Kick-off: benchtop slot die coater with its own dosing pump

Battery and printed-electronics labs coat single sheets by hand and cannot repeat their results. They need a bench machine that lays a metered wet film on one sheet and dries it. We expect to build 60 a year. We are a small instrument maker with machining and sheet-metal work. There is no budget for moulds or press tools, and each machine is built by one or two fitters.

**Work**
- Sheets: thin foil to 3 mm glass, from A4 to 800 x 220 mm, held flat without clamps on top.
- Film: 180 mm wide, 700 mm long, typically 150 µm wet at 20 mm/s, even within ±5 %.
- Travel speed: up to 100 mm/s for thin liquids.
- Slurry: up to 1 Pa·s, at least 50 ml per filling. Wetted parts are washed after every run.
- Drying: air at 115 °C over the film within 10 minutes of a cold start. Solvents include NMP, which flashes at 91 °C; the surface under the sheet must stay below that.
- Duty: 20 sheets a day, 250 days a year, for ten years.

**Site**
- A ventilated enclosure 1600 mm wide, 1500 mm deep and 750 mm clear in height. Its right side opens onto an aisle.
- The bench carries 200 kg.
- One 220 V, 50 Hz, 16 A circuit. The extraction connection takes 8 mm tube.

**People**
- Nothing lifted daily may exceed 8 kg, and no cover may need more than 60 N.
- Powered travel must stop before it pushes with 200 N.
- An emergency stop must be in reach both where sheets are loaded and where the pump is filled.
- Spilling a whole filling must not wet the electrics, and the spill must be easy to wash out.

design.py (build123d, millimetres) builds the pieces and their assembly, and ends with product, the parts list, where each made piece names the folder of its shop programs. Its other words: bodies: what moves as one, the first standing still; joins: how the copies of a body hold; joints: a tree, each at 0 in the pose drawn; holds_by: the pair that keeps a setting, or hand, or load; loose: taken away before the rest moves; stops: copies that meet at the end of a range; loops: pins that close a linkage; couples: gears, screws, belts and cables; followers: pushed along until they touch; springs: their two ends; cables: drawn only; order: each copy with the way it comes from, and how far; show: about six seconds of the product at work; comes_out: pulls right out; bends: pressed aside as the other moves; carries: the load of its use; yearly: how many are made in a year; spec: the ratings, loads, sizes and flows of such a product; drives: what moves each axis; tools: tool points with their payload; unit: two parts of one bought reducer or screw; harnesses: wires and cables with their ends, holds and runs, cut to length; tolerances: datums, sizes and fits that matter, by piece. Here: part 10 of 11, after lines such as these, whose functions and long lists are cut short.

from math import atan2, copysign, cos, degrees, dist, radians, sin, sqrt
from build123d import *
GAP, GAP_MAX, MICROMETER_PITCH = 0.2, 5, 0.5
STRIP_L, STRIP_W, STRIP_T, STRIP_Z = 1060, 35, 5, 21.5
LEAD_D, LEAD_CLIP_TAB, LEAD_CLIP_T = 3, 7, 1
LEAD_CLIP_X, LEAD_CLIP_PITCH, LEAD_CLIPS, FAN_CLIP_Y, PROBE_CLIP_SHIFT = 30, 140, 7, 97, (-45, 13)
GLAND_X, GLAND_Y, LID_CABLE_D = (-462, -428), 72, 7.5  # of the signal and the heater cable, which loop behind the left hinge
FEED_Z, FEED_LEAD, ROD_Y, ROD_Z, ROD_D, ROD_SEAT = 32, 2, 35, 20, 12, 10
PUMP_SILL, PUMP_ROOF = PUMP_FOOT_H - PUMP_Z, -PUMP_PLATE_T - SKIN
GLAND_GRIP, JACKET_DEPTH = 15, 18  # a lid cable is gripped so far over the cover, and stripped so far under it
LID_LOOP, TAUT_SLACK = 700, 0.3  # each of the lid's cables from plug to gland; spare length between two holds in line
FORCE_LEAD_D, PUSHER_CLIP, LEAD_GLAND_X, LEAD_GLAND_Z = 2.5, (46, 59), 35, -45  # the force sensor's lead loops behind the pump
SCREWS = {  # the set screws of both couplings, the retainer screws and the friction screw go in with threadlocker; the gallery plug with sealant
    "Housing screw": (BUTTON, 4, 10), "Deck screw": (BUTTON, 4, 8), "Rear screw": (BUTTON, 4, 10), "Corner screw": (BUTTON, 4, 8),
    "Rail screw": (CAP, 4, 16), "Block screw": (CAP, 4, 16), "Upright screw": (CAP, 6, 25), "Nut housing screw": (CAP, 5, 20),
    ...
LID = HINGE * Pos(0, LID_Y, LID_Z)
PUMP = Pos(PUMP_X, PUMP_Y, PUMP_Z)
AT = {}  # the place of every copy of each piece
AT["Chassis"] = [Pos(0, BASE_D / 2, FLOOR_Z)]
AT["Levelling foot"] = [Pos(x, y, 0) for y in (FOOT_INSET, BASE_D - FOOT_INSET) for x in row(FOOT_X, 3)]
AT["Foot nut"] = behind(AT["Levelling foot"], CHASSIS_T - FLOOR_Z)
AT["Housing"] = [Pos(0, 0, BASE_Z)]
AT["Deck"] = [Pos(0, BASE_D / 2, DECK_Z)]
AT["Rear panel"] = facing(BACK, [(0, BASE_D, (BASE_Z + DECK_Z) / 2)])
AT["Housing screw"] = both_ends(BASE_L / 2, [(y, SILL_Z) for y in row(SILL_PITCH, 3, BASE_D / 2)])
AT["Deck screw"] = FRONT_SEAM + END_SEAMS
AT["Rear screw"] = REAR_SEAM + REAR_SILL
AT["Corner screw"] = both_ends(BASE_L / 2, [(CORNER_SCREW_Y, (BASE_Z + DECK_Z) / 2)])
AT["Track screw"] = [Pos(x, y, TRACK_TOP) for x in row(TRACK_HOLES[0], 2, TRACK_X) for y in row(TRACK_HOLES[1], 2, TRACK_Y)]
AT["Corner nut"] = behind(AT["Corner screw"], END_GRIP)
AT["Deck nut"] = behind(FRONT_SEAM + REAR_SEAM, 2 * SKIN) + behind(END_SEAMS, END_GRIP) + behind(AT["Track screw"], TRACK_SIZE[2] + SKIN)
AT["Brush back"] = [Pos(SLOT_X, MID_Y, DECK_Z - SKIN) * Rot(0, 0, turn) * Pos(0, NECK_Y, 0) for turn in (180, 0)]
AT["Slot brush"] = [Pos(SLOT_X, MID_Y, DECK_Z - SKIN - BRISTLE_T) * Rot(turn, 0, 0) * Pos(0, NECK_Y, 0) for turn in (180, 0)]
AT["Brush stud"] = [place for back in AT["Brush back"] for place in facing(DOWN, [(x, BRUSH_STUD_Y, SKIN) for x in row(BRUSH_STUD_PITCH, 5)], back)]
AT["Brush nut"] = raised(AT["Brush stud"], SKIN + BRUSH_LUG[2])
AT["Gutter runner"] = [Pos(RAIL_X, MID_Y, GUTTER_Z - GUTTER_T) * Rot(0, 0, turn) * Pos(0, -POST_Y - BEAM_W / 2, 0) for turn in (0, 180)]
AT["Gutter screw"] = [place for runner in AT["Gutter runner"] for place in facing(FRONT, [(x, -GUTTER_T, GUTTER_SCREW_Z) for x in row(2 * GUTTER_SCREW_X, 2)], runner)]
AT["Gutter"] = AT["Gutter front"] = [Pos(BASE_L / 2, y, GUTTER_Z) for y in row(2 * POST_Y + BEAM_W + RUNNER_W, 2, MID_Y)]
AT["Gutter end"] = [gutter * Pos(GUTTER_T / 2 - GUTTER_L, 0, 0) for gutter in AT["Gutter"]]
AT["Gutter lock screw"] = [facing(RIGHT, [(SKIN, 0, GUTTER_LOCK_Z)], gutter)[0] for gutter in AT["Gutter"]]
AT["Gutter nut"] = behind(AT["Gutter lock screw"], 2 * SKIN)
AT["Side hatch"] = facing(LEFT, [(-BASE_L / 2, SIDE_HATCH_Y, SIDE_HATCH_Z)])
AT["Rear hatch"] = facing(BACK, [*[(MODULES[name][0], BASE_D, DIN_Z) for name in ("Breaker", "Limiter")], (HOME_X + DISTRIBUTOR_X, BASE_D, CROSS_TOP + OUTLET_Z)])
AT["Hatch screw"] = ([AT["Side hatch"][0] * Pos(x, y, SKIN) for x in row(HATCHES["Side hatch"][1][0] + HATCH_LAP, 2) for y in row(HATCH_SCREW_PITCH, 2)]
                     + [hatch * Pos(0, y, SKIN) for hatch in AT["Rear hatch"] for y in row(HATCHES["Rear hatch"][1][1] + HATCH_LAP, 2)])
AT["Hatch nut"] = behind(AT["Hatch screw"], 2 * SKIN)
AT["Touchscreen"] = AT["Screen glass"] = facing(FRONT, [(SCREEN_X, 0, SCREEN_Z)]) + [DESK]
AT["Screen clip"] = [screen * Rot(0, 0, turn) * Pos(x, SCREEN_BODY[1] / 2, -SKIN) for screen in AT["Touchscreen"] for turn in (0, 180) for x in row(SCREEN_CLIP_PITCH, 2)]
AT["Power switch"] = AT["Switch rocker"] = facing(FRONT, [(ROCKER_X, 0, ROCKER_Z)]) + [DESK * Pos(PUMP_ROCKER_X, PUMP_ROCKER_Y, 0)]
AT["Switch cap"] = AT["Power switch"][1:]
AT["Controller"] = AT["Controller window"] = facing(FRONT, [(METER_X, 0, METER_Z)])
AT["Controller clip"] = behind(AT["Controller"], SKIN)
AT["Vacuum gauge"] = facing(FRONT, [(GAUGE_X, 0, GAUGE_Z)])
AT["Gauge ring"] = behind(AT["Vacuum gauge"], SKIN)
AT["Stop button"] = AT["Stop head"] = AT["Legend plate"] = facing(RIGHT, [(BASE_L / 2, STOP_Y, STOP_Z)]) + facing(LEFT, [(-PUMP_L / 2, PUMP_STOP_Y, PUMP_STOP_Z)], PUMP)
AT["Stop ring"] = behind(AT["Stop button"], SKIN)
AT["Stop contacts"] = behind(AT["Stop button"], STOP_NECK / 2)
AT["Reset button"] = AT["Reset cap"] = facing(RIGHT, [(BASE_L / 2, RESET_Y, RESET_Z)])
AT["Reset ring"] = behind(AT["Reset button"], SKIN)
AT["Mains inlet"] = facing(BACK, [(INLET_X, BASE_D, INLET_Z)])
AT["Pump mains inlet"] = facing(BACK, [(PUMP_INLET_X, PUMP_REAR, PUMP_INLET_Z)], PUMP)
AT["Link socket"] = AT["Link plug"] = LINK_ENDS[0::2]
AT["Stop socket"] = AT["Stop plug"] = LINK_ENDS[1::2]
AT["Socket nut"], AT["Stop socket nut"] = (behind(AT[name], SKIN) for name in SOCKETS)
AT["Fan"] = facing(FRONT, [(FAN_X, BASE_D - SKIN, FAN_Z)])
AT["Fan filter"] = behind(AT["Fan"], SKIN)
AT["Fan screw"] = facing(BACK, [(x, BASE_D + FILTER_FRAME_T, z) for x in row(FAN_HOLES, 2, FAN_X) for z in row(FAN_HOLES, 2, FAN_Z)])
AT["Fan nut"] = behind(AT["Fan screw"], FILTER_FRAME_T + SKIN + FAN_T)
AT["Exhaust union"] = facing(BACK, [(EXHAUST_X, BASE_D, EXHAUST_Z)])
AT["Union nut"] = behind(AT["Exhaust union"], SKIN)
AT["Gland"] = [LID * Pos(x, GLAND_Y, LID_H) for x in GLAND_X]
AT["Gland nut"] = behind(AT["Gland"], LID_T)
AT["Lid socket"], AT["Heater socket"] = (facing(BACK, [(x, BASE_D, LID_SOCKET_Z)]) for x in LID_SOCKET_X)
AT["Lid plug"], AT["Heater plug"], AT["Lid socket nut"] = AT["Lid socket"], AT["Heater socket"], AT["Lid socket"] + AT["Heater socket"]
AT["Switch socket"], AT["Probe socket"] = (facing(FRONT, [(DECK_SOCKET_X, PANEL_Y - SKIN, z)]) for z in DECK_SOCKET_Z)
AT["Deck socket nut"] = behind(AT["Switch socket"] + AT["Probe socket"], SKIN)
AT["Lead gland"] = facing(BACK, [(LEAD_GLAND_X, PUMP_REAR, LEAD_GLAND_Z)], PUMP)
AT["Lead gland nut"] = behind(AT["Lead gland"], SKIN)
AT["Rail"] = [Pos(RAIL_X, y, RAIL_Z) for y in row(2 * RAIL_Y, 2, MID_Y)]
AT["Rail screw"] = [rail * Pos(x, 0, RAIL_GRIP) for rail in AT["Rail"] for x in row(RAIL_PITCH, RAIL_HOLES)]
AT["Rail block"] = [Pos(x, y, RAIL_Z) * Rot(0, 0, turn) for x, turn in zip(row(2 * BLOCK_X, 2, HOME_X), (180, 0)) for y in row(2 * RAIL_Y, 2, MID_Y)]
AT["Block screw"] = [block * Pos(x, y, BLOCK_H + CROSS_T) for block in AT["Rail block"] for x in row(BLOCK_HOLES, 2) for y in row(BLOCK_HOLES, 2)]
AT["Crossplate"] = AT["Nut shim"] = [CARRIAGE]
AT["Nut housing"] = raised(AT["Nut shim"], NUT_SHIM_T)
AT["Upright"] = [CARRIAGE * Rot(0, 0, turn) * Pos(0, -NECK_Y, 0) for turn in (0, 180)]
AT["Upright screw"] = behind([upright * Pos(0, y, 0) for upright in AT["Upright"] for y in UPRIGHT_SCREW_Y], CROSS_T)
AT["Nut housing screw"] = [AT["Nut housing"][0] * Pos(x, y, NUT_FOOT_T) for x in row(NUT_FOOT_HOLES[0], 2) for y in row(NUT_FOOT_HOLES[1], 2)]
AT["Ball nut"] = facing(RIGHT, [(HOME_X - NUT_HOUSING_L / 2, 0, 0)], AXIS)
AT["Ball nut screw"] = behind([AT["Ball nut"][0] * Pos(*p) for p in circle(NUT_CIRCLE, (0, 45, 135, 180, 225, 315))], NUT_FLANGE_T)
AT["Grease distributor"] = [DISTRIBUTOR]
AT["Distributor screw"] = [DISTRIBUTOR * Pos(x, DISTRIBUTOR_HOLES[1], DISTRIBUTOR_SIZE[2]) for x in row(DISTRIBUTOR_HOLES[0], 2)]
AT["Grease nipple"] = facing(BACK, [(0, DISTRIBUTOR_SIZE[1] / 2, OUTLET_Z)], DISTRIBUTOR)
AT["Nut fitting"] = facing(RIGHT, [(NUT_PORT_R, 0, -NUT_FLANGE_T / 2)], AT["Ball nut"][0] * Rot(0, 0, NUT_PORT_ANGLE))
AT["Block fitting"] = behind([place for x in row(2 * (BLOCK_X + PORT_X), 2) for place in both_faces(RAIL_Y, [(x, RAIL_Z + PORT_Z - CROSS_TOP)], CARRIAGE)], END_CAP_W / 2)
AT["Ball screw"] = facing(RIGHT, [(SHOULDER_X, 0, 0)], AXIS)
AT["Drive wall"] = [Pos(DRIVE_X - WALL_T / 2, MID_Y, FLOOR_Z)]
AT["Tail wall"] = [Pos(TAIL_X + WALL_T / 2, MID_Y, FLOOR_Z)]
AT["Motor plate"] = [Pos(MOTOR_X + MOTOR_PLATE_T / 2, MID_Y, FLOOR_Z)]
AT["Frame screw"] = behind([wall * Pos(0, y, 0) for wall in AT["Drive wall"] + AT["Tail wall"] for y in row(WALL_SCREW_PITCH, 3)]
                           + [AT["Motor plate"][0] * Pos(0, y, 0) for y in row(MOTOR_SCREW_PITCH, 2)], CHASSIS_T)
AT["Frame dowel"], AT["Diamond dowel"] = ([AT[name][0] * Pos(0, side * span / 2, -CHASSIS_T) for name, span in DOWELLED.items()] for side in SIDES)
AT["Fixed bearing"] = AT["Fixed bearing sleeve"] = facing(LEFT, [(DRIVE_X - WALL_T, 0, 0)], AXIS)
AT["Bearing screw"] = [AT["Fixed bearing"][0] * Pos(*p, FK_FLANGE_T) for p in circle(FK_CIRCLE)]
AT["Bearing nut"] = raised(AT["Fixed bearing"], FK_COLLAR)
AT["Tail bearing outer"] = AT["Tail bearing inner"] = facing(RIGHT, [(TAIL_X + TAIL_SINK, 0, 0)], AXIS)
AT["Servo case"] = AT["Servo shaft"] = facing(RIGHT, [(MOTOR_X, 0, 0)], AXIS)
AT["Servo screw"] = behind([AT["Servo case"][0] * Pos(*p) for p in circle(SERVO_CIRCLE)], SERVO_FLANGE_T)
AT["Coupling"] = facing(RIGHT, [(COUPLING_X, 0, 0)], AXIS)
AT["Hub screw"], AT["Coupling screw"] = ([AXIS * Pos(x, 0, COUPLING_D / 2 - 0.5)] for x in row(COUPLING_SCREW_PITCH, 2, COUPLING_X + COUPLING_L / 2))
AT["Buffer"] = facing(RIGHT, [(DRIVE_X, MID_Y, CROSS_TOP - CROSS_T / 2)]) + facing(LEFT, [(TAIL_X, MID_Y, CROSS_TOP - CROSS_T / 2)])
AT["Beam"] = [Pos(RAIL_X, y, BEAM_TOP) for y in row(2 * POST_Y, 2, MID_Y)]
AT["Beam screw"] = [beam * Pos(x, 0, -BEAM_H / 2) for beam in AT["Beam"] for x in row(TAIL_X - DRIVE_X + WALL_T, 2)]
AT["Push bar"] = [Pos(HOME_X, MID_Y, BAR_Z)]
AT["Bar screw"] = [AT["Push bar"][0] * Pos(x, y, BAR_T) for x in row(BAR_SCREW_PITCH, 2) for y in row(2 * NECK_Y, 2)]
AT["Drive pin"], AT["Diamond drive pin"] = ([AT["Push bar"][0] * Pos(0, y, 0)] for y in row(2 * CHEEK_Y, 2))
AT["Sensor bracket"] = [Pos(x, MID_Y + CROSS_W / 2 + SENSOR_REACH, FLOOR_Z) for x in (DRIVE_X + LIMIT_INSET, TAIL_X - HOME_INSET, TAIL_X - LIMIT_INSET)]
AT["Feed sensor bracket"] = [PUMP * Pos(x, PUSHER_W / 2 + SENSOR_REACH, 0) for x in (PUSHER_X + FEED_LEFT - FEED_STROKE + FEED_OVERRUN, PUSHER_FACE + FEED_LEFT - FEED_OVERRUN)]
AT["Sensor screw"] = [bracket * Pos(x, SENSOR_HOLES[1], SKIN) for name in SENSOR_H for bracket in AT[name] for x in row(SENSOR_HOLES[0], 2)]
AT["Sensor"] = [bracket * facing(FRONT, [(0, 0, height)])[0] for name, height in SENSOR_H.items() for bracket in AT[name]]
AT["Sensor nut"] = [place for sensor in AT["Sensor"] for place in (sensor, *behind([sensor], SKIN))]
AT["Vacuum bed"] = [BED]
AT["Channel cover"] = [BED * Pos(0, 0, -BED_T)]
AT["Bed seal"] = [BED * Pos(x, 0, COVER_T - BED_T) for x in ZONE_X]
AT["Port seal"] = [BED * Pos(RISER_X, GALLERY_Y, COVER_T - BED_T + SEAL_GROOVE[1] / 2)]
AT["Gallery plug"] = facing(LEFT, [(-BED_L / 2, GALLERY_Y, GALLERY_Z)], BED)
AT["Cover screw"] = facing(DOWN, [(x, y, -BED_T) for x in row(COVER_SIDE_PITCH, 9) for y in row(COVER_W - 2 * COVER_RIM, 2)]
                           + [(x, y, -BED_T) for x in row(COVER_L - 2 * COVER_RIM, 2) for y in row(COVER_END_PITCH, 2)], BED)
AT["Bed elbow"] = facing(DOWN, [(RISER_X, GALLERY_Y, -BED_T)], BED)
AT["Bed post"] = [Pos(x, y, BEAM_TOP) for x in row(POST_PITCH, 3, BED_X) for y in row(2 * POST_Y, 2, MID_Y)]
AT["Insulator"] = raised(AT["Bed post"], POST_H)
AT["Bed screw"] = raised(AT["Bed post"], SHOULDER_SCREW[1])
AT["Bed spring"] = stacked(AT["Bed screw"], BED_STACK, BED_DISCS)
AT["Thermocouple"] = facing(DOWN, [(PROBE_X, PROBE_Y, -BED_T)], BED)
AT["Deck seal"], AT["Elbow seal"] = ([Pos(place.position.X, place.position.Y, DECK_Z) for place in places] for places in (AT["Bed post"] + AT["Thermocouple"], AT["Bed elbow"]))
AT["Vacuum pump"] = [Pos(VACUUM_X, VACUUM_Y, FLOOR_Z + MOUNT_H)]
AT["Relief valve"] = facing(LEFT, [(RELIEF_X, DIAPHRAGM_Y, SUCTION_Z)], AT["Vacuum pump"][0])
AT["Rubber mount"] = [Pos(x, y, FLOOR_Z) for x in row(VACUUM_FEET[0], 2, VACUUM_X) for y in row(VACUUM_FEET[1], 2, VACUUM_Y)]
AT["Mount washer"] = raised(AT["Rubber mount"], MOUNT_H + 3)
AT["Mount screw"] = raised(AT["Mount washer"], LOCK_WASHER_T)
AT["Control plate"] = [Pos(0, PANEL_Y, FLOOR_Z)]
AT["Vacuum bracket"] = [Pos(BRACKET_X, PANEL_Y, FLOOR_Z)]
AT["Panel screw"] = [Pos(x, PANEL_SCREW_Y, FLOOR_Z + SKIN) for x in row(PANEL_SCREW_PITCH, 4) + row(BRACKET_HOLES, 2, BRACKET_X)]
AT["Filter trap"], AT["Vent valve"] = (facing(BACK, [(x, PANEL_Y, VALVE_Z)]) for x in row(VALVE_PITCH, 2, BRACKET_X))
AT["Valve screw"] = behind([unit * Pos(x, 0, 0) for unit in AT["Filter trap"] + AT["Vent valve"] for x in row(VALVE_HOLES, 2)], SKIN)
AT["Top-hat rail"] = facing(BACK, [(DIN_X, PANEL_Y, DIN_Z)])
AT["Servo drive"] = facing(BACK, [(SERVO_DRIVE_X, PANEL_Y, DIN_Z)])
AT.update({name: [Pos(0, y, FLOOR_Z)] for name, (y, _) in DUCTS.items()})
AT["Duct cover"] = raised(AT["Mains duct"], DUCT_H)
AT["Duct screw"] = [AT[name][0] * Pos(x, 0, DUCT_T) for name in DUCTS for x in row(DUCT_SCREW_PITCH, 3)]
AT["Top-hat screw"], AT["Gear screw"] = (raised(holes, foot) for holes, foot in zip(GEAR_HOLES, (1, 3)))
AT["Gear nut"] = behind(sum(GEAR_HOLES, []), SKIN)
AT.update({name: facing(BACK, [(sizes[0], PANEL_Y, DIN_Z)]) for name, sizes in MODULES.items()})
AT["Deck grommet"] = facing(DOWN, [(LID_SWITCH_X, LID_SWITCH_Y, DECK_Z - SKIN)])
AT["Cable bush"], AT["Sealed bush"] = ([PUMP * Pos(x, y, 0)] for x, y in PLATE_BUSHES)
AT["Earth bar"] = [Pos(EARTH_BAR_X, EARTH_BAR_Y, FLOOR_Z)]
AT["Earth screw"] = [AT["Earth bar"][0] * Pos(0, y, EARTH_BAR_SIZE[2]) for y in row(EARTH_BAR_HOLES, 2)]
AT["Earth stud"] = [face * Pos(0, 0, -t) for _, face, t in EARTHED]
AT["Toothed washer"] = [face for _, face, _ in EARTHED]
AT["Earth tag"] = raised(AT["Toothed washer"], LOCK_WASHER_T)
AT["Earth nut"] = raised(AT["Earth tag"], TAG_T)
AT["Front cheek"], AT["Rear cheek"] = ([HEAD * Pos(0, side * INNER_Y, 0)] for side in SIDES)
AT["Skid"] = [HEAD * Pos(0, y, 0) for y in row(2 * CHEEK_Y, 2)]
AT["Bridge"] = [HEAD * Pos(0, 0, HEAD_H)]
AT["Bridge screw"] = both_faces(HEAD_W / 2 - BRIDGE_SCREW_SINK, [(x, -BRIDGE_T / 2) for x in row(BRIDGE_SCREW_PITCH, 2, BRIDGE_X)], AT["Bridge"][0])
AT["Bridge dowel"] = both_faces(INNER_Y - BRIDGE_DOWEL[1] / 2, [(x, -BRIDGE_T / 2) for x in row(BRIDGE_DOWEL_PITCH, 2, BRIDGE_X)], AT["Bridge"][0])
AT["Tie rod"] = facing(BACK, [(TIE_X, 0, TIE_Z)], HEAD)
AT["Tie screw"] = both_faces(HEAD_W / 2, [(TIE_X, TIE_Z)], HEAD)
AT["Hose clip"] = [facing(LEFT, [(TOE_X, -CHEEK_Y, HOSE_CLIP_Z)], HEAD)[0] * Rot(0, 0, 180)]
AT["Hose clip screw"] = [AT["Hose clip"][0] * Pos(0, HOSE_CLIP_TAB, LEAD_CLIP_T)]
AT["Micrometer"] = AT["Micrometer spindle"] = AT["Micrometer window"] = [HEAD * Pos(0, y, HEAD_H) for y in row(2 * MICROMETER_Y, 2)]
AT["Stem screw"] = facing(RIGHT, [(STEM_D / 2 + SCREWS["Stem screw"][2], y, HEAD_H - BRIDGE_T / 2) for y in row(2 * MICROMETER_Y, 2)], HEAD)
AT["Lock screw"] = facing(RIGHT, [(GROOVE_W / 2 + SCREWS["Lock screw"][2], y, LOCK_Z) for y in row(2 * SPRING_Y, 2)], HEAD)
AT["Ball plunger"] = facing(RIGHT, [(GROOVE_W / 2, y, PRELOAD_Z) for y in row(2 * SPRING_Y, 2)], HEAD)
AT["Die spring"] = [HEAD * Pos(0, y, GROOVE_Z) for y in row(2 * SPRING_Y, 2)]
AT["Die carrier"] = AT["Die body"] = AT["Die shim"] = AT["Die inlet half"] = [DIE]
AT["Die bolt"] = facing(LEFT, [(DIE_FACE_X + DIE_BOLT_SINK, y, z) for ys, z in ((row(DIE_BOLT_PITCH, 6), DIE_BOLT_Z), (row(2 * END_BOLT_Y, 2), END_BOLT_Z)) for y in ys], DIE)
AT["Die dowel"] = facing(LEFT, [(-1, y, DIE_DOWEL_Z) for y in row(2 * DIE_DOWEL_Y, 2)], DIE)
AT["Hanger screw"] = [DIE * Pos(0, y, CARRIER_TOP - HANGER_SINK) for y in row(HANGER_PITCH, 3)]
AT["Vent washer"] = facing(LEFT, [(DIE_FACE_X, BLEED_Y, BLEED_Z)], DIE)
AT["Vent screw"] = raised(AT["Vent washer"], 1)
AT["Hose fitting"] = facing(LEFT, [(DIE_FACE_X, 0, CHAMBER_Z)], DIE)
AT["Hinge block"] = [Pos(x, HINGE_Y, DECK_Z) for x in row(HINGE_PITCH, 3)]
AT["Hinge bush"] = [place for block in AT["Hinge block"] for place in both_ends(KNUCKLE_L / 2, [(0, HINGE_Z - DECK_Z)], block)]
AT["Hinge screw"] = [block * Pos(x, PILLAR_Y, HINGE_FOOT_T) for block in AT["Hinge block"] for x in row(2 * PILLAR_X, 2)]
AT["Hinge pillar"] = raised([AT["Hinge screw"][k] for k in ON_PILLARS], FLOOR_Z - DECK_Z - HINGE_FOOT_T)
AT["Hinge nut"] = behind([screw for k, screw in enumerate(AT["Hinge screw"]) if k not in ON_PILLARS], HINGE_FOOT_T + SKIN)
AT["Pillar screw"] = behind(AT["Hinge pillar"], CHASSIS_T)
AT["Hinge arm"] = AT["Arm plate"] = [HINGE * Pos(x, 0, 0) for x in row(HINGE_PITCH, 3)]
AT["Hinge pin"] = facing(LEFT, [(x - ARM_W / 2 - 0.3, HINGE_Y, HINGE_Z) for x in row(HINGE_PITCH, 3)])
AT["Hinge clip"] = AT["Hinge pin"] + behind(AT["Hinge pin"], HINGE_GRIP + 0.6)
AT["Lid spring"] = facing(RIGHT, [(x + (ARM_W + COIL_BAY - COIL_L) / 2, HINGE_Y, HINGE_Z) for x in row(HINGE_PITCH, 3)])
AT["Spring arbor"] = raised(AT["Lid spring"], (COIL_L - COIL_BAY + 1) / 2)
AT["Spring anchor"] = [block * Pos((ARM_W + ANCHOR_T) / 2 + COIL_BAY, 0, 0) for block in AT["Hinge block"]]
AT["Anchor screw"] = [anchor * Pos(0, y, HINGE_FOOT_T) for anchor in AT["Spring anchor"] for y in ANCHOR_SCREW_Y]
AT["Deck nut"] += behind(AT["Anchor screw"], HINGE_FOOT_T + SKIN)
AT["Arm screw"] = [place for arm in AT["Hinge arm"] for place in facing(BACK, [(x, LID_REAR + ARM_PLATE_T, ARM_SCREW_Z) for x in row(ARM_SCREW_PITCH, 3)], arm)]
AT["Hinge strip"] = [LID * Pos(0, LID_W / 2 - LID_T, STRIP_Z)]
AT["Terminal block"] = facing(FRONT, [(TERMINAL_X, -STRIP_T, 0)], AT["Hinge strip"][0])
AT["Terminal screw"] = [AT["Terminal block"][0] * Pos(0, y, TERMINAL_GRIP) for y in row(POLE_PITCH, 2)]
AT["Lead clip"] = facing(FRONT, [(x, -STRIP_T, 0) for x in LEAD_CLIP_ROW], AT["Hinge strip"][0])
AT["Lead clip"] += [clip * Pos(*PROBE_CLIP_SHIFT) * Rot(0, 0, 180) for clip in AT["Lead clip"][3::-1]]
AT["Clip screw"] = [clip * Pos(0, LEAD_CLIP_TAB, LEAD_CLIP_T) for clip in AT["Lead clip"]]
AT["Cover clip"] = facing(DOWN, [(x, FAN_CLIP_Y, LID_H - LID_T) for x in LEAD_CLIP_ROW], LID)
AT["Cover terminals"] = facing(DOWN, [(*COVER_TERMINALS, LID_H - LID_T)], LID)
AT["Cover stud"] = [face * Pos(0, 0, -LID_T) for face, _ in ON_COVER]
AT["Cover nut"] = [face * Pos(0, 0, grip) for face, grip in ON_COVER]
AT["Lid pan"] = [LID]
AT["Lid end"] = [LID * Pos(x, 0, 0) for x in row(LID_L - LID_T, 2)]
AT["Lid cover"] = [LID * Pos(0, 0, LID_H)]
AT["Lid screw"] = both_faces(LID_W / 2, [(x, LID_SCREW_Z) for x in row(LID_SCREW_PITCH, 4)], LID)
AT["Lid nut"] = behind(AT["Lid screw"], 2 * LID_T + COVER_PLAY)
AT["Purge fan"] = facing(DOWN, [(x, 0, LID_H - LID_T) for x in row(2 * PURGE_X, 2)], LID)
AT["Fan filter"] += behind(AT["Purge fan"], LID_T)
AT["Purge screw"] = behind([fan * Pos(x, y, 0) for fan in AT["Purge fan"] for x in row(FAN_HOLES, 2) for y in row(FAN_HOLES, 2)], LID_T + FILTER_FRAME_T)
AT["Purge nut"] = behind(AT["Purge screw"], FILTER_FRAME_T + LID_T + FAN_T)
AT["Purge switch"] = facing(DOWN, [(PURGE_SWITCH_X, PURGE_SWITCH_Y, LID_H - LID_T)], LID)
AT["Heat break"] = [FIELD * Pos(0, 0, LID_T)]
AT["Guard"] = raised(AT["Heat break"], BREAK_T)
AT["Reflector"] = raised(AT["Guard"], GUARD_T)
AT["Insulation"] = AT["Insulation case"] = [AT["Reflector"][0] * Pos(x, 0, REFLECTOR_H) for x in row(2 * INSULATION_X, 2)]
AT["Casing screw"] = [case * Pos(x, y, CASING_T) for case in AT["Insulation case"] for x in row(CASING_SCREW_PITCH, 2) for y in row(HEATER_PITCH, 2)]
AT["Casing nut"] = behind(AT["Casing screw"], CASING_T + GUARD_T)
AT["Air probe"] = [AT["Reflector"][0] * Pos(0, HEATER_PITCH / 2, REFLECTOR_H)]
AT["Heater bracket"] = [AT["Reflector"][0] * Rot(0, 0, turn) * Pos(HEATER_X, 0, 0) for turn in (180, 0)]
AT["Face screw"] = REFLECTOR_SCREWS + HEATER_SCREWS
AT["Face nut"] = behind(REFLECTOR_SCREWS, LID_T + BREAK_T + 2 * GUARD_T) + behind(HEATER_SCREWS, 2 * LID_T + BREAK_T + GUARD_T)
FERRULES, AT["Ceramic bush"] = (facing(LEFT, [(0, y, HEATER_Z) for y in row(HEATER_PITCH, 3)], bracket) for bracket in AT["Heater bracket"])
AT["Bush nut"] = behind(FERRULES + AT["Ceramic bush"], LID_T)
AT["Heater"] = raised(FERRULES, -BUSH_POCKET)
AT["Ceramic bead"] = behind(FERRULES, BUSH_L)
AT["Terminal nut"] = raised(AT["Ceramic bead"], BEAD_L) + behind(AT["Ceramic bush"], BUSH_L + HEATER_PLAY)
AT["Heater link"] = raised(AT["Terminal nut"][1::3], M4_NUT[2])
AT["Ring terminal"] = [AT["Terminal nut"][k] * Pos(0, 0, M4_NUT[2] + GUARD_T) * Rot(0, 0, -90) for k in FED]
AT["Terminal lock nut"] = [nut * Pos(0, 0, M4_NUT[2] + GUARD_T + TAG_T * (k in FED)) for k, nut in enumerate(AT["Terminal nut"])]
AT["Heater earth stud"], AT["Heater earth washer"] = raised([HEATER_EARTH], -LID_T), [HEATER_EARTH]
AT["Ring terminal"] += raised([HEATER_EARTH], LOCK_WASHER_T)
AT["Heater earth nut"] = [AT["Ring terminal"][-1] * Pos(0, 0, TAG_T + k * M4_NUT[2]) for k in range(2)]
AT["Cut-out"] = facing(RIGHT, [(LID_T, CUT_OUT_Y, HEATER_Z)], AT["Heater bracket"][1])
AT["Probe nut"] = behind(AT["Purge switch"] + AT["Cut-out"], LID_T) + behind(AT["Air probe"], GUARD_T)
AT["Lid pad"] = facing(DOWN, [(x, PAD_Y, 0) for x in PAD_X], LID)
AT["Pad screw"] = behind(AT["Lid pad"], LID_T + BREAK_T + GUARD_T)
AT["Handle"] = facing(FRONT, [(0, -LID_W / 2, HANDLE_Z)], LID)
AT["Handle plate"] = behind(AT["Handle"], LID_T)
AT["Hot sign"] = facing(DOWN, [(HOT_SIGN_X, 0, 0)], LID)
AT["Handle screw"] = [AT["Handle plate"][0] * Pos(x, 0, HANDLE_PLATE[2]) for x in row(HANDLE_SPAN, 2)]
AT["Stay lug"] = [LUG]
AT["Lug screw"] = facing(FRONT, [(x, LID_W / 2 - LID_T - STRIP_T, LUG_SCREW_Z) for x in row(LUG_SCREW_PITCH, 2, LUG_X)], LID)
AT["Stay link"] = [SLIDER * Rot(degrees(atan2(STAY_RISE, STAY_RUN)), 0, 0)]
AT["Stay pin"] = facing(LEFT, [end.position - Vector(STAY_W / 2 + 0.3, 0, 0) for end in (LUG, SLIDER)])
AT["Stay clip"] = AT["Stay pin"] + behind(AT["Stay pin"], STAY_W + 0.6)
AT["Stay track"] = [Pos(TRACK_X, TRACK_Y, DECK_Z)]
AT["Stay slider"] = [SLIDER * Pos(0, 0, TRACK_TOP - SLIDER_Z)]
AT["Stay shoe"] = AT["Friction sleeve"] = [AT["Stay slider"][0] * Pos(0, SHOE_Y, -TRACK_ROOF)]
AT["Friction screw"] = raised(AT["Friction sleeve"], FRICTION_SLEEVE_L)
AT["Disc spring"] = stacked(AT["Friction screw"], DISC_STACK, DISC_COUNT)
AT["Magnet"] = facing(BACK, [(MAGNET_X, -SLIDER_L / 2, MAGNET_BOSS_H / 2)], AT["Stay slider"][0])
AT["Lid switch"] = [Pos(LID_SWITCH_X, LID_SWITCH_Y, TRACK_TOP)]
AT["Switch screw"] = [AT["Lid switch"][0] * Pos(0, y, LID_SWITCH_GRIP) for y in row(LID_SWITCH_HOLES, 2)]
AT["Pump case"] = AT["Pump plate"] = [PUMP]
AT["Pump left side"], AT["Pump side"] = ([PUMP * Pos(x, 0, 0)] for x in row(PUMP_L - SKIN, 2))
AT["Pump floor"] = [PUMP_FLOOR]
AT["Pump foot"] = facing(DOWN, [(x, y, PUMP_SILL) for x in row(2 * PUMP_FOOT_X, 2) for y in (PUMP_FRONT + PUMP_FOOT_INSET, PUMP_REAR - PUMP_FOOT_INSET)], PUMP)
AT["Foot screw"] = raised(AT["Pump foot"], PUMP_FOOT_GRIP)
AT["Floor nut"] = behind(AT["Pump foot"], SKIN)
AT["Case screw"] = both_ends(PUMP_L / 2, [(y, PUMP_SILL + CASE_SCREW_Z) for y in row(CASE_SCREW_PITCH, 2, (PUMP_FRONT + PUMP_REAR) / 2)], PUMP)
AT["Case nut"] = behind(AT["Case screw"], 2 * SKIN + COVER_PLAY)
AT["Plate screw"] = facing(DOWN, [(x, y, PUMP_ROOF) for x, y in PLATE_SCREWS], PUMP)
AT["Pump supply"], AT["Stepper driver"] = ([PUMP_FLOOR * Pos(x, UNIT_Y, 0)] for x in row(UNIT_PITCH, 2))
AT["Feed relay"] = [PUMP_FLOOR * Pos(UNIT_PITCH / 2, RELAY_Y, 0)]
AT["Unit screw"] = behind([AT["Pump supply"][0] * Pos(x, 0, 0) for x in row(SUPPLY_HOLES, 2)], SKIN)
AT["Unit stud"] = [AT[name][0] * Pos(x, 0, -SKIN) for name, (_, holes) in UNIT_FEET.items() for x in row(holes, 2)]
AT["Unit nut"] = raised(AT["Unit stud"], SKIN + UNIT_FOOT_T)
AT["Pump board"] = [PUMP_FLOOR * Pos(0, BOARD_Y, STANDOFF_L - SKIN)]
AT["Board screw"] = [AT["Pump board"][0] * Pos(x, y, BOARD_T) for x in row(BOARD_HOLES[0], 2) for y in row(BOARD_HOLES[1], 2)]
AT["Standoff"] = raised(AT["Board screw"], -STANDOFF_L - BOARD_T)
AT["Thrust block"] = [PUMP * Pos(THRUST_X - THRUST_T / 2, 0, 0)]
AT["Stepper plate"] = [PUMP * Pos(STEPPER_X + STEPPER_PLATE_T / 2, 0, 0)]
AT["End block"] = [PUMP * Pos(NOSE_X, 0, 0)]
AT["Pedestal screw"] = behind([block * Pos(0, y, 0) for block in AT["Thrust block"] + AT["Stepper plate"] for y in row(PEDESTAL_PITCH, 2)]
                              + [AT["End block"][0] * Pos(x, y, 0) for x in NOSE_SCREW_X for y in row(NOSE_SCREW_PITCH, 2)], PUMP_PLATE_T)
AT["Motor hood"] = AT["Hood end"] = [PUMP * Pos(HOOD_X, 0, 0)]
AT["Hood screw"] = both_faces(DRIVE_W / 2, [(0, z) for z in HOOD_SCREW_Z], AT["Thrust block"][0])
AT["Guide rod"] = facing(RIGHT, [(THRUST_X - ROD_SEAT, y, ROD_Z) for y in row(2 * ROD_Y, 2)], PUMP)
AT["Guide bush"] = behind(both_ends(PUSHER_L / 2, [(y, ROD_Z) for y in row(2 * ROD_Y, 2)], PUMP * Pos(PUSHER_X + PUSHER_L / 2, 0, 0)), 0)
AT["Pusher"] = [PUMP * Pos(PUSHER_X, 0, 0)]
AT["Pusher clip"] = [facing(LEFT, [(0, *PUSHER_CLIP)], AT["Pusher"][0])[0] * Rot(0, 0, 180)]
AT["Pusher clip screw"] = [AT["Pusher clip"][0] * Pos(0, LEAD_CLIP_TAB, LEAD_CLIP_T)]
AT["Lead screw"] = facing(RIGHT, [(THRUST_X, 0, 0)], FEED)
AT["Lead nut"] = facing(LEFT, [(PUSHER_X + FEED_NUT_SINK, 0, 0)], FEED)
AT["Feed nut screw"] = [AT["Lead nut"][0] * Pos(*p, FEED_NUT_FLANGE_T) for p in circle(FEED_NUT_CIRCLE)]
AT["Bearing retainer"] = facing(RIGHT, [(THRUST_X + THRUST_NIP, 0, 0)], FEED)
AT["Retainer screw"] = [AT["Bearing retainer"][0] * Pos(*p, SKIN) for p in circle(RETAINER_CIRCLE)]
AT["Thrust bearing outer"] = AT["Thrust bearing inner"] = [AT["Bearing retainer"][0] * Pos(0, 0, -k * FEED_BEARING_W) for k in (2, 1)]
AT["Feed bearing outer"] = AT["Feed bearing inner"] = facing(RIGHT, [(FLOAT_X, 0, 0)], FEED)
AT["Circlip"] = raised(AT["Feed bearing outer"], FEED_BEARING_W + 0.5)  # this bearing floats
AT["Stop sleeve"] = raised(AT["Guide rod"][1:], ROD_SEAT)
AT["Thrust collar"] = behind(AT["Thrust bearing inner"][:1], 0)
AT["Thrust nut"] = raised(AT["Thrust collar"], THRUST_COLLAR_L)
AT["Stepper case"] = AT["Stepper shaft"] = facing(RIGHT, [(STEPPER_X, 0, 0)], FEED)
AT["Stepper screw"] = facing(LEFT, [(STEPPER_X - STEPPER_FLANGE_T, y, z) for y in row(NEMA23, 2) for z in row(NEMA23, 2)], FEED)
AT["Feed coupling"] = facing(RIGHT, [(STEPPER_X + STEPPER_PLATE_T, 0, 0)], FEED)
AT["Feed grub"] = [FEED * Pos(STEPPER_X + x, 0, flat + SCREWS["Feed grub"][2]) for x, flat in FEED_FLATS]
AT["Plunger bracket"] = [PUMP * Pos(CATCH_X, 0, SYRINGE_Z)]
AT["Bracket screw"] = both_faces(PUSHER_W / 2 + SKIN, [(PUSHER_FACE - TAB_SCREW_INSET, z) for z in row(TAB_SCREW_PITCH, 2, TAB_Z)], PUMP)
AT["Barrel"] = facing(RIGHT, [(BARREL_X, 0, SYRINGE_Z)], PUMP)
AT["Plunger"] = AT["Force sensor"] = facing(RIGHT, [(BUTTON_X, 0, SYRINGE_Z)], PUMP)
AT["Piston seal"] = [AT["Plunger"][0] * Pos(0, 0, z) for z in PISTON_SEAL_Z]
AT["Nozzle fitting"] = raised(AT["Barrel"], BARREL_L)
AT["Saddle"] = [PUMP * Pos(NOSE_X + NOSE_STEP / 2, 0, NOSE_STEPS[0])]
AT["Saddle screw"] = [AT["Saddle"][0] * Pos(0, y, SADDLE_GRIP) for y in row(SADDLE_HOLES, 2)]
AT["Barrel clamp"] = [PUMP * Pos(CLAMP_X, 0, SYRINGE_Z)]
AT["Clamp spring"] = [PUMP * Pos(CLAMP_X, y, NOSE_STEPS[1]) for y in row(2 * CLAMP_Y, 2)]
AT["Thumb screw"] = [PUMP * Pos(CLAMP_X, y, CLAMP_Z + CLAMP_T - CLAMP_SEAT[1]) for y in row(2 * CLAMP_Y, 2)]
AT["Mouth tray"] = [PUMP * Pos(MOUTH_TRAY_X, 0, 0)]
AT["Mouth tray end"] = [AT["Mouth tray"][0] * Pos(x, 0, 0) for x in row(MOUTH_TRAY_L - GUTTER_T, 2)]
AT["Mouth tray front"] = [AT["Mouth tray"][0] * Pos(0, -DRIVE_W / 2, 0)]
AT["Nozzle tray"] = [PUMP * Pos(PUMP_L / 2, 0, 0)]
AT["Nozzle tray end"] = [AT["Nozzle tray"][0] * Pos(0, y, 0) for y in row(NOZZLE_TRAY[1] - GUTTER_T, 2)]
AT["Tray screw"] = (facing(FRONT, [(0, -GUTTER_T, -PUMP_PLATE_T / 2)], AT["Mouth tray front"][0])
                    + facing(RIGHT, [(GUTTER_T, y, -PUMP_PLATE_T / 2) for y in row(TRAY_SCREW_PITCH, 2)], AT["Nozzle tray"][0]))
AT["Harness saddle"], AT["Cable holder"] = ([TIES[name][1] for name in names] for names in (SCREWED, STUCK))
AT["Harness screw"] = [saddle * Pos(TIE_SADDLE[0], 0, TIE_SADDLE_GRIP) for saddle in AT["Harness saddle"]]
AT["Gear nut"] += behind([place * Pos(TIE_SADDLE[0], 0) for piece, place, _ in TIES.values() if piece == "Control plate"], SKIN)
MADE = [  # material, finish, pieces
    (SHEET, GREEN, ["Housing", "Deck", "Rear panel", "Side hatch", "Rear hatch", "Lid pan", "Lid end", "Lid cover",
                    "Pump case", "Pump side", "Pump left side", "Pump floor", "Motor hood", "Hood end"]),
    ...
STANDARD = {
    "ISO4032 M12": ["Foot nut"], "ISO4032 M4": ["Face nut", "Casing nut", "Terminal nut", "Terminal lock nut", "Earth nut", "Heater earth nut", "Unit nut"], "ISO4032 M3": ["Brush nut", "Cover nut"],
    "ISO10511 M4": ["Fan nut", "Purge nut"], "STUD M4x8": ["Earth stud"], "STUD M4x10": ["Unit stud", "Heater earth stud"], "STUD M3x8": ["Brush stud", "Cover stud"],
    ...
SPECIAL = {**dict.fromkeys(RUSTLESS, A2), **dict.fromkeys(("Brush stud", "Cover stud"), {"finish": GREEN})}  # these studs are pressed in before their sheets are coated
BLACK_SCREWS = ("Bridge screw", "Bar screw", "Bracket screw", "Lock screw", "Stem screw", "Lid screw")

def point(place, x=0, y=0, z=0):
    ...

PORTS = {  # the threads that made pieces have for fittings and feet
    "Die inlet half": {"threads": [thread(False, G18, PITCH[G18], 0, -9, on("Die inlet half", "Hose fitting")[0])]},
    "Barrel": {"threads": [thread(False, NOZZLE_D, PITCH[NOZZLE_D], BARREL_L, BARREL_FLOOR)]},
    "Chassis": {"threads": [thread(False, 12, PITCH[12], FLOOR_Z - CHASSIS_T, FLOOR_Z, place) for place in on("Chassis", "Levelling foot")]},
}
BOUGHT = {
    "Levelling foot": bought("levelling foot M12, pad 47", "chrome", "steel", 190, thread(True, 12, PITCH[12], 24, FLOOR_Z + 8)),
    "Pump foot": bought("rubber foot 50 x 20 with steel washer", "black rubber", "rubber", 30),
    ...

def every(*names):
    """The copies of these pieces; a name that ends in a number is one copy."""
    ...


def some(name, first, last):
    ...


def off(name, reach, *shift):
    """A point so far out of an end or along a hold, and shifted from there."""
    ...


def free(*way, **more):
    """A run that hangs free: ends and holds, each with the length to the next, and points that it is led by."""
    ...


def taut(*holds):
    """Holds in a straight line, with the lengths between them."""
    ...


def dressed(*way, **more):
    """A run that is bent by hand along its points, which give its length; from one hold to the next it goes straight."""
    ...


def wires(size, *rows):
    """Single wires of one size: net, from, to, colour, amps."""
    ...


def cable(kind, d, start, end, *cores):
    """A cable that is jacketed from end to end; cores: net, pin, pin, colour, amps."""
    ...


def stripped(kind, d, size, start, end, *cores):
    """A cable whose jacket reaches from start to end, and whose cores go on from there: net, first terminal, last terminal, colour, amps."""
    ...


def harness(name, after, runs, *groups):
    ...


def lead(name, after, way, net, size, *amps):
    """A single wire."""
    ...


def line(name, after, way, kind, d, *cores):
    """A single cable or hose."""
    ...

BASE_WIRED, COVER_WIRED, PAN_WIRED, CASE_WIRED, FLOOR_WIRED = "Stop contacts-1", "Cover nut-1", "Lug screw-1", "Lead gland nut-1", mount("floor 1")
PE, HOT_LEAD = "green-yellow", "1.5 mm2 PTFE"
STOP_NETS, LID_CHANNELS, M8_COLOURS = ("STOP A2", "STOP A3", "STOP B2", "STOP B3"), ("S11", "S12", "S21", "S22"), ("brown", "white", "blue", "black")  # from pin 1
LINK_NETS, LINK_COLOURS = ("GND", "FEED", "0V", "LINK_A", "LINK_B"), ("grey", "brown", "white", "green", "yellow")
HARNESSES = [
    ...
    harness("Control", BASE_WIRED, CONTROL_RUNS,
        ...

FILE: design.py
            wires("0.25 mm2", ("+24V", "control lower.P2", "fan socket.1", "red", 0.08), ("0V", "control lower.M2", "fan socket.2", "black", 0.08),
                  ("FANS+", "run-on out.P", "lid socket.2", "red", 0.25), ("FANS-", "run-on out.M", "lid socket.7", "black", 0.25),
                  ("PERMIT 1", "lid relay lower.14", "lid socket.3", "violet", 0.2), ("PERMIT 2", "lid socket.4", "PLC outputs.C5", "violet", 0.2),
                  ("+24V", "control lower.P3", "drive control.1", "red", 0.03), ("PULSE", "PLC outputs.Y0", "drive control.2", "white", 0.01),
                  ("DIRECTION", "PLC outputs.Y1", "drive control.3", "grey", 0.01), ("SERVO ON", "PLC outputs.Y2", "drive control.4", "violet", 0.01),
                  ("SERVO ALARM", "PLC inputs.X3", "drive control.5", "orange", 0.01), ("0V", "control lower.M3", "drive control.6", "black", 0.01),
                  *[("SCREEN", f"left jackets.{name} drain", f"control lower.E{k}", "grey") for k, name in enumerate(("screen", "link"), 1)]),
            *[stripped("3x0.25 cable", 3.5, "0.25 mm2", f"{name} sensor", jacket, ("+24V", f"{name} sensor.1", f"control lower.P{5 + k}", "brown", 0.01),
                       ("0V", f"{name} sensor.3", f"control lower.M{5 + k}", "blue", 0.01), (name.upper(), f"{name} sensor.2", f"PLC inputs.X{k}", "black", 0.01))
              for k, (name, jacket) in enumerate((("left", "left jackets"), ("home", "middle jackets"), ("right", "middle jackets")))],
            stripped("4x0.25 screened twisted-pair cable", 5.3, "0.25 mm2", "screen", "left jackets",
                     ("+24V", "screen.1", "control lower.P4", "brown", 0.21), ("0V", "screen.2", "control lower.M4", "white", 0.21),
                     ("PANEL_A", "screen.3", "PLC ports.A1", "green", 0.03), ("PANEL_B", "screen.4", "PLC ports.B1", "yellow", 0.03)),
            stripped("5x0.25 screened twisted-pair cable", 5.5, "0.25 mm2", "link socket", "left jackets",
                     ("GND", "link socket.1", "PLC ports.SG", "grey", 0.03), ("FEED", "link socket.2", "safety relay lower.24", "brown", 0.03),
                     ("0V", "link socket.3", "control lower.M1", "white", 0.03),
                     ("LINK_A", "link socket.4", "PLC ports.A2", "green", 0.03), ("LINK_B", "link socket.5", "PLC ports.B2", "yellow", 0.03)),
            stripped("4x0.25 cable", 4.5, "0.25 mm2", "controller jackets", "left jackets",
                     ("HEAT+", "controller.OP", "heater relay input.A1", "brown", 0.02), ("HEAT-", "controller.OM", "heater relay input.A2", "white", 0.02),
                     ("PERMIT 3", "controller.AL1", "PLC outputs.Y5", "green", 0.2), ("PERMIT 4", "controller.AL2", "limiter lower.11", "yellow", 0.2)),
            stripped("4x0.25 screened cable", 5, "0.25 mm2", "controller jackets", "mouth jackets", ("PT A", "controller.A", "lid socket.1", "white", 0.001),
                     ("PT B1", "controller.B1", "lid socket.5", "red", 0.001), ("PT B2", "controller.B2", "lid socket.6", "red", 0.001), ("DRAIN", "controller.FE", "lid socket.8", "grey")),
            stripped("4x0.25 cable", 4.5, "0.25 mm2", "switch socket", "left jackets",
                     *[(f"LID {pin}", f"switch socket.{k}", f"lid relay lower.{pin}", colour, 0.02) for k, (pin, colour) in enumerate(zip(LID_CHANNELS, M8_COLOURS), 1)]),
            stripped("2x0.22 type K extension cable", 3.5, "0.22 mm2", "probe socket", "middle jackets",
                     ("K+", "probe socket.1", "limiter lower.KP", "green", 0.001), ("K-", "probe socket.3", "limiter lower.KN", "white", 0.001)),
            stripped("6x0.25 cable", 5.4, "0.25 mm2", "stop jacket", "right jackets",
                     ("STOP A1", "stop button.11", "safety relay lower.S11", "white", 0.02), ("STOP A2", "stop button.12", "control lower.T1", "brown", 0.02),
                     ("STOP B1", "stop button.21", "safety relay lower.S21", "green", 0.02), ("STOP B2", "stop button.22", "control lower.T3", "yellow", 0.02),
                     ("RESET 1", "reset button.13", "safety relay lower.S33", "grey", 0.02), ("RESET 2", "reset button.14", "safety relay lower.S34", "pink", 0.02)),
            stripped("4x0.25 cable", 4.5, "0.25 mm2", "stop socket", "left jackets", *[(net, f"stop socket.{k}", pin, colour, 0.02) for k, (net, pin, colour) in enumerate(
                zip(STOP_NETS, ("control lower.T2", "safety relay lower.S12", "control lower.T4", "safety relay lower.S22"), M8_COLOURS), 1)])),
    line("Servo power", BASE_WIRED, free("servo", 165, "motor", 115, "drive motor"), "4x0.5 screened cable", 7,
         *[(net, k, k, colour, 1.6) for net, k, colour in zip("UVW", "123", ("brown", "black", "grey"))], ("PE", "4", "4", PE)),
    line("Servo encoder", BASE_WIRED, free("servo encoder", 185, "encoder", 115, "drive encoder"), "4x0.25 screened twisted-pair cable", 5.5,
         *[(net, k, k, colour, 0.15) for net, k, colour in zip(("ENC 5V", "ENC 0V", "ENC A", "ENC B"), "1234", ("brown", "white", "green", "yellow"))]),
    harness("Fan lead", "Lid socket nut-1", [free("fan", 110, off("fan", 20, -25, 0, 0), off("fan plug", 40), "fan plug", cover="twisted")],
            wires("0.25 mm2", ("+24V", "fan.1", "fan plug.1", "red", 0.08), ("0V", "fan.2", "fan plug.2", "black", 0.08))),
    harness("Lid switch lead", "Track screw-1", [dressed("lid switch", off("lid switch", 34), off("deck", -120, -8, 0, 38), off("deck", -28), "deck"), free("deck", 145, "switch plug")],
            cable("4x0.25 cable", 4.5, "lid switch", "switch plug", *[(f"LID {pin}", k, k, colour, 0.02) for pin, k, colour in zip(LID_CHANNELS, "1234", M8_COLOURS)])),
    harness("Thermocouple lead", "Bed screw-1", [dressed("thermocouple", off("thermocouple", 24), off("bed", -96, 0, 0, 23), off("bed", -28), "bed"), free("bed", 145, "probe plug")],
            cable("2x0.22 type K PTFE cable", 3, "thermocouple", "probe plug", ("K+", "1", "1", "green", 0.001), ("K-", "2", "3", "white", 0.001))),
    harness("Deck earth", BASE_WIRED, [dressed("earth bar 4", off("earth bar 4", 30), off("earth pillar", -20), "earth pillar"),
                                       free("earth pillar", 145, off("deck stud", 28, 0, -12, -25), "deck stud")],
            wires("2.5 mm2", ("PE", "earth bar 4.1", "deck stud.1", PE))),
    *[lead(f"{name} earth", BASE_WIRED, way, "PE", f"2.5 mm2 {PE}") for name, way in (
        ("Housing", dressed("earth bar 2", off("earth bar 2", 30), off("housing stud", 16), "housing stud")),
        ("Inlet", free("earth bar 3", 150, off("inlet earth", 45, 10, 0, 10), "inlet earth")),
        ("Rear panel", free("earth bar 5", 150, "panel stud")))],
    # Vacuum: bed, trap, valve, pump, exhaust port; a branch to the gauge
    line("Bed hose", "Bed screw-1", free("bed port", 250, "trap in"), "PFA hose 8x6", 8),
    line("Trap hose", "Valve screw-1", free("trap out", 10, "valve in"), "PA12 hose 8x6", 8),
    line("Suction hose", BASE_WIRED, free("valve out", 240, "suction port"), "PA12 hose 8x6", 8),
    line("Exhaust hose", "Corner screw-1", free("outlet port", 172, "exhaust", 160, off("exhaust", 70, -9, 0, -2), "exhaust port"), "PA12 hose 8x6", 8),
    line("Gauge hose", BASE_WIRED, free("trap branch", 122, off("trap branch", 18, 40, 0, 0), "gauge pillar", 121, *taut(*[f"hose side {k}" for k in (1, 2, 3, 4)]),
                                        98, off("hose front 1", -58, 0, 7, 0), *taut("hose front 1", "hose front 2"), 135, off("gauge", 20, -25, 0, -8), "gauge"), "PA12 hose 4x2.5", 4),
    # Lid: two cables loop from its cover to the rear panel, and pay out as it shuts
    harness("Heater cable", PAN_WIRED, [free("heater plug", LID_LOOP, (-385, 820, 200), "Gland-2", GLAND_GRIP + JACKET_DEPTH, "heater jacket"),
                                        dressed("heater jacket", off("heater jacket", 20), point(LID, -497, GLAND_Y, STRIP_Z), off("block", 21), "block")],
            stripped("3x1.5 silicone cable", LID_CABLE_D, "1.5 mm2 silicone", "heater plug", "heater jacket",
                     ("L HEAT", "heater plug.1", "block.L", "brown", 8.9), ("N HEAT", "heater plug.3", "block.N", "blue", 8.9), ("PE", "heater plug.PE", "block.PE", PE))),
    harness("Lid signal cable", COVER_WIRED, [free("lid plug", LID_LOOP, (-435, 820, 200), "Gland-1", GLAND_GRIP + JACKET_DEPTH, "signal jacket"),
                                              dressed("signal jacket", off("signal jacket", 14), off("cover ways", 16), "cover ways")],
            stripped("8x0.25 screened flex cable", LID_CABLE_D, "0.25 mm2", "lid plug", "signal jacket", *[
                (net, f"lid plug.{pin}", f"cover ways.{k}", colour, amps) for k, (net, pin, colour, amps) in enumerate((
                    ("FANS+", 2, "brown", 0.25), ("FANS-", 7, "blue", 0.25), ("PERMIT 1", 3, "green", 0.2), ("PERMIT 2", 4, "yellow", 0.2),
                    ("PT A", 1, "white", 0.001), ("PT B1", 5, "grey", 0.001), ("PT B2", 6, "pink", 0.001), ("DRAIN", 8, "red", 0)), 1)])),
    *[lead(name, PAN_WIRED, {**way, "cover": "white sleeve"}, net, f"{HOT_LEAD} {colour}", 8.9) for name, net, colour, way in (  # nickel-plated, in glass-fibre sleeves, with bare steel terminals
        ("Cut-out lead", "L HEAT", "brown", dressed("block live", *some("Lead clip", 1, LEAD_CLIPS), off(f"Lead clip-{LEAD_CLIPS}", 38), off("cut-out in", 27), "cut-out in")),
        ("Heater live", "L CUT-OUT", "brown", free("cut-out out", 55, "heaters right")),
        ("Heater neutral", "N HEAT", "blue", dressed("block neutral", off("block neutral", 20), off("heaters left", 12), "heaters left")))],
    *[lead(f"{name} earth", PAN_WIRED, way, "PE", f"{HOT_LEAD} {PE}") for name, way in (
        ("Pan", dressed("block earth", off("block earth", 14), off("pan stud 1", 15), "pan stud 1")),
        ("Heater frame", free("pan stud 2", 135, "frame stud")),
        ("Cover", free("pan stud 3", 140, point(LID, -470, -90, 30), "cover stud")))],
    harness("Left fan lead", COVER_WIRED, [dressed("left fan", off("left fan", 12), point(LID, -536, 54, 32), off("left fan ways", 13), "left fan ways")],
            wires("0.25 mm2 PTFE", ("FANS+", "left fan.1", "left fan ways.1", "red", 0.13), ("FANS-", "left fan.2", "left fan ways.2", "black", 0.13))),
    line("Right fan lead", COVER_WIRED, dressed("right fan", off("right fan", 20), off(f"Cover clip-{LEAD_CLIPS}", 42), *every("Cover clip")[::-1], off("Cover clip-1", -70),
                                                point(LID, -488, 92, 48), point(LID, -492, 90, 26), off("right fan ways", 19), "right fan ways"),
         "2x0.25 PTFE cable", LEAD_D, ("FANS+", "1", "1", "red", 0.13), ("FANS-", "2", "2", "black", 0.13)),
    harness("Purge switch leads", COVER_WIRED, [dressed("purge switch", off("purge switch", 20), off("purge ways", 22), "purge ways", cover="twisted")],
            wires("0.5 mm2 PTFE", ("PERMIT 1", "purge switch.1", "purge ways.3", "violet", 0.2), ("PERMIT 2", "purge switch.2", "purge ways.4", "violet", 0.2))),
    line("Air probe lead", PAN_WIRED, free("air probe", 110, *taut(*every("Lead clip")[LEAD_CLIPS:]), 150, point(LID, -460, 96, 48), point(LID, -525, 94, 28), "probe ways"),
         "4x0.14 screened PTFE cable", LEAD_D, ("PT A", "1", "5", "white", 0.001), ("PT B1", "2", "6", "red", 0.001), ("PT B2", "3", "7", "red", 0.001), ("DRAIN", "4", "8", "grey")),
    # Pump: what goes from the case to the floor is long enough for the floor to be swung open about its rear edge
    harness("Pump mains", CASE_WIRED,
            [dressed("pump inlet", off("pump inlet", 30), off("supply fork", -30), "supply fork"),
             dressed("supply fork", "pump mains 1", "pump mains 2", off("pump mains 2", 50), off("pump rocker", 55, 0, 0, 20), off("pump rocker", 35), "pump rocker", cover="sleeve"),
             free("supply fork", 230, off("pump supply in", 25, 10, 0, 25), "pump supply in", cover="sleeve")],
            wires("0.75 mm2", ("PUMP L IN", "pump inlet.L", "pump rocker.1", "brown", 0.5), ("PUMP N IN", "pump inlet.N", "pump rocker.4", "blue", 0.5),
                  ("PUMP L", "pump rocker.2", "pump supply in.L", "brown", 0.5), ("PUMP N", "pump rocker.5", "pump supply in.N", "blue", 0.5))),
    *[lead(f"Pump {name} earth", CASE_WIRED, way, "PE", f"0.75 mm2 {PE}") for name, way in (
        ("inlet", free("pump inlet earth", 80, "case stud 3")), ("supply", free("case stud 2", 100, "pump supply earth")), ("floor", free("case stud 1", 100, "floor stud")))],
    harness("Pump 24 V", FLOOR_WIRED,
            [dressed("pump supply out", off("pump supply out", 26), off("floor 1", -15), "floor 1", "floor fork", "floor 2", "relay fork", "feed relay contacts"),
             free("floor fork", 30, "J1"), free("relay fork", 50, "J8"),
             dressed("relay fork", off("relay fork", 14), off("driver supply", 24, -45, 20, 0), off("driver supply", 24), "driver supply")],
            wires("0.75 mm2", ("INLET", "pump supply out.P1", "feed relay contacts.13", "red", 2), ("DRIVER", "feed relay contacts.14", "driver supply.2", "red", 2),
                  ("GND", "pump supply out.M1", "driver supply.1", "black", 2)),
            wires("0.5 mm2", ("INLET", "pump supply out.P2", "J1.1", "red", 0.4), ("GND", "pump supply out.M2", "J1.2", "black", 0.4)),
            wires("0.25 mm2", ("READY", "J8.1", "feed relay contacts.23", "violet", 0.005), ("GND", "J8.2", "feed relay contacts.24", "black", 0.005))),
    harness("Driver pulses", FLOOR_WIRED, [free("J3", 80, "driver pulses", cover="twisted")],
            wires("AWG26", *[(net, f"J3.{k}", f"driver pulses.{k}", colour, 0.03) for k, (net, colour) in enumerate((("+5V", "red"), ("PUL", "white"), ("DIR", "grey"), ("ENA", "violet")), 1)])),
    harness("Pump screen", CASE_WIRED, [free("pump screen", 200, "J4", cover="twisted")],
            wires("0.25 mm2", *[(net, f"pump screen.{k}", f"J4.{k}", colour, amps) for k, (net, colour, amps) in enumerate((
                ("+24V", "red", 0.21), ("GND", "black", 0.21), ("SCREEN_A", "green", 0.03), ("SCREEN_B", "yellow", 0.03)), 1)])),

    harness("Stepper leads", CASE_WIRED,
            [dressed("stepper", point(AT["Cable bush"][0], z=FEED_Z), point(AT["Cable bush"][0], z=-36), off("stepper 1", -25), "stepper 1", "stepper 2", "stepper 3", off("stepper 3", 50),
                     off("stepper 4", -40), "stepper 4", cover="sleeve"), free("stepper 4", 150, "driver motor", cover="sleeve")],
            wires("0.5 mm2", *[(net, f"stepper.{k}", f"driver motor.{k}", colour, 2.8) for k, (net, colour) in enumerate((("A+", "black"), ("A-", "green"), ("B+", "red"), ("B-", "blue")), 1)])),
    harness("Feed sensors", CASE_WIRED,
            [*[dressed(name, off(name, 15), off(name, 15, side * 30, 0, 0), point(AT["Sealed bush"][0], -2 * side, 0, 18), point(AT["Sealed bush"][0], -2 * side, 0, PUMP_ROOF), "bush fork")
               for name, side in (("full sensor", 1), ("empty sensor", -1))],
             dressed("bush fork", "feed sensors", "board fork"), free("board fork", 150, "J6"), free("board fork", 140, "J7")],
            *[cable("3x0.25 cable", 3.5, f"{name} sensor", plug, ("+24V", "1", "1", "brown", 0.01), (f"{name.upper()}_SENSOR", "2", "2", "black", 0.01), ("GND", "3", "3", "blue", 0.01))
              for name, plug in (("full", "J6"), ("empty", "J7"))]),
    line("Force sensor lead", CASE_WIRED, free("force sensor", 86, off("force sensor", 26), off("force sensor", 41, 0, 16, -2), "pusher clip", 250, point(PUMP, 55, 170, 10), "lead gland", 220, "J9"),
         "3x0.08 screened robot cable", FORCE_LEAD_D, ("+5V", "1", "1", "red", 0.005), ("FORCE", "2", "2", "white", 0.001), ("GND", "3", "3", "black", 0.005)),
    harness("Pump link", CASE_WIRED,
            [dressed("pump link socket", off("pump link socket", 14), off("pump link 1", -18), "pump link 1", "pump link fork", "pump link 2", cover="twisted"),
             free("pump link fork", 120, "J5", cover="twisted"), free("pump link 2", 140, "feed relay coil", cover="twisted")],
            wires("0.25 mm2", *[(net, f"pump link socket.{k}", pin, colour, 0.03) for k, (net, pin, colour) in enumerate(
                zip(LINK_NETS, ("J5.2", "feed relay coil.A1", "feed relay coil.A2", "J5.3", "J5.4"), LINK_COLOURS), 1)])),
    harness("Pump stop", CASE_WIRED,
            [dressed("pump stop socket", off("pump stop socket", 50), off("pump stop button", 20, 0, -10, -22), off("pump stop button", 16), "pump stop button", cover="sleeve")],
            wires("0.25 mm2", *[(net, f"pump stop socket.{k}", f"pump stop button.{pin}", colour, 0.02) for k, (net, pin, colour) in enumerate(zip(STOP_NETS, (11, 12, 21, 22), M8_COLOURS), 1)])),
    # The two links lie on the bench
    line("Data link", "Stop plug-1", free("link plug", 600, (-715, 200, 5), (-660, 60, 5), "pump link plug"), "5x0.25 screened twisted-pair cable", 5.5,
         *[(net, k, k, colour, 0.03) for net, k, colour in zip(LINK_NETS, "12345", LINK_COLOURS)]),
    line("Stop link", "Stop plug-1", free("stop plug", 650, (-745, 230, 5), (-700, 60, 5), "pump stop plug"), "4x0.25 cable", 4.5,
         *[(net, k, k, colour, 0.02) for net, k, colour in zip(STOP_NETS, "1234", M8_COLOURS)]),
]

GAP_TURNS = [-GAP * 360 / MICROMETER_PITCH, (GAP_MAX - GAP) * 360 / MICROMETER_PITCH]
DIE_SET, DIE_RAISED = ({"front micrometer": 360 * turns, "rear micrometer": 360 * turns} for turns in (0, 5))
product = {
    "name": "Benchtop slot die coater with syringe pump",
    "yearly": 60,
    "pieces": {
        **{name: {"folder": name.lower().replace(" ", "_"), "material": material, "finish": finish, **PORTS.get(name, {})} for material, finish, names in MADE for name in names},
        **{name: {"bought": f"{kind} M{d}x{length}", "finish": "blackened steel" if name in BLACK_SCREWS else "stainless steel"} for name, (kind, d, length) in SCREWS.items()},
        **{name: {"bought": what, **SPECIAL.get(name, {})} for what, names in STANDARD.items() for name in names},
        **BOUGHT,
    },
    "bodies": {
        "frame": ["Chassis-1"],  # the feet screw up and down, the warm bed slides on its posts, gutters and trays draw out once unscrewed, and the hinge pins float between their clips
        "carriage": every("Crossplate", "Rail block", "Block screw", "Upright", "Upright screw", "Nut housing", "Nut housing screw", "Ball nut", "Ball nut screw",
                          "Grease distributor", "Distributor screw", "Grease nipple", "Nut fitting", "Block fitting", "Nut shim", "Push bar", "Bar screw", "Drive pin", "Diamond drive pin"),
        "ball screw": every("Ball screw", "Fixed bearing sleeve", "Bearing nut", "Tail bearing inner", "Coupling", "Coupling screw", "Hub screw", "Servo shaft"),
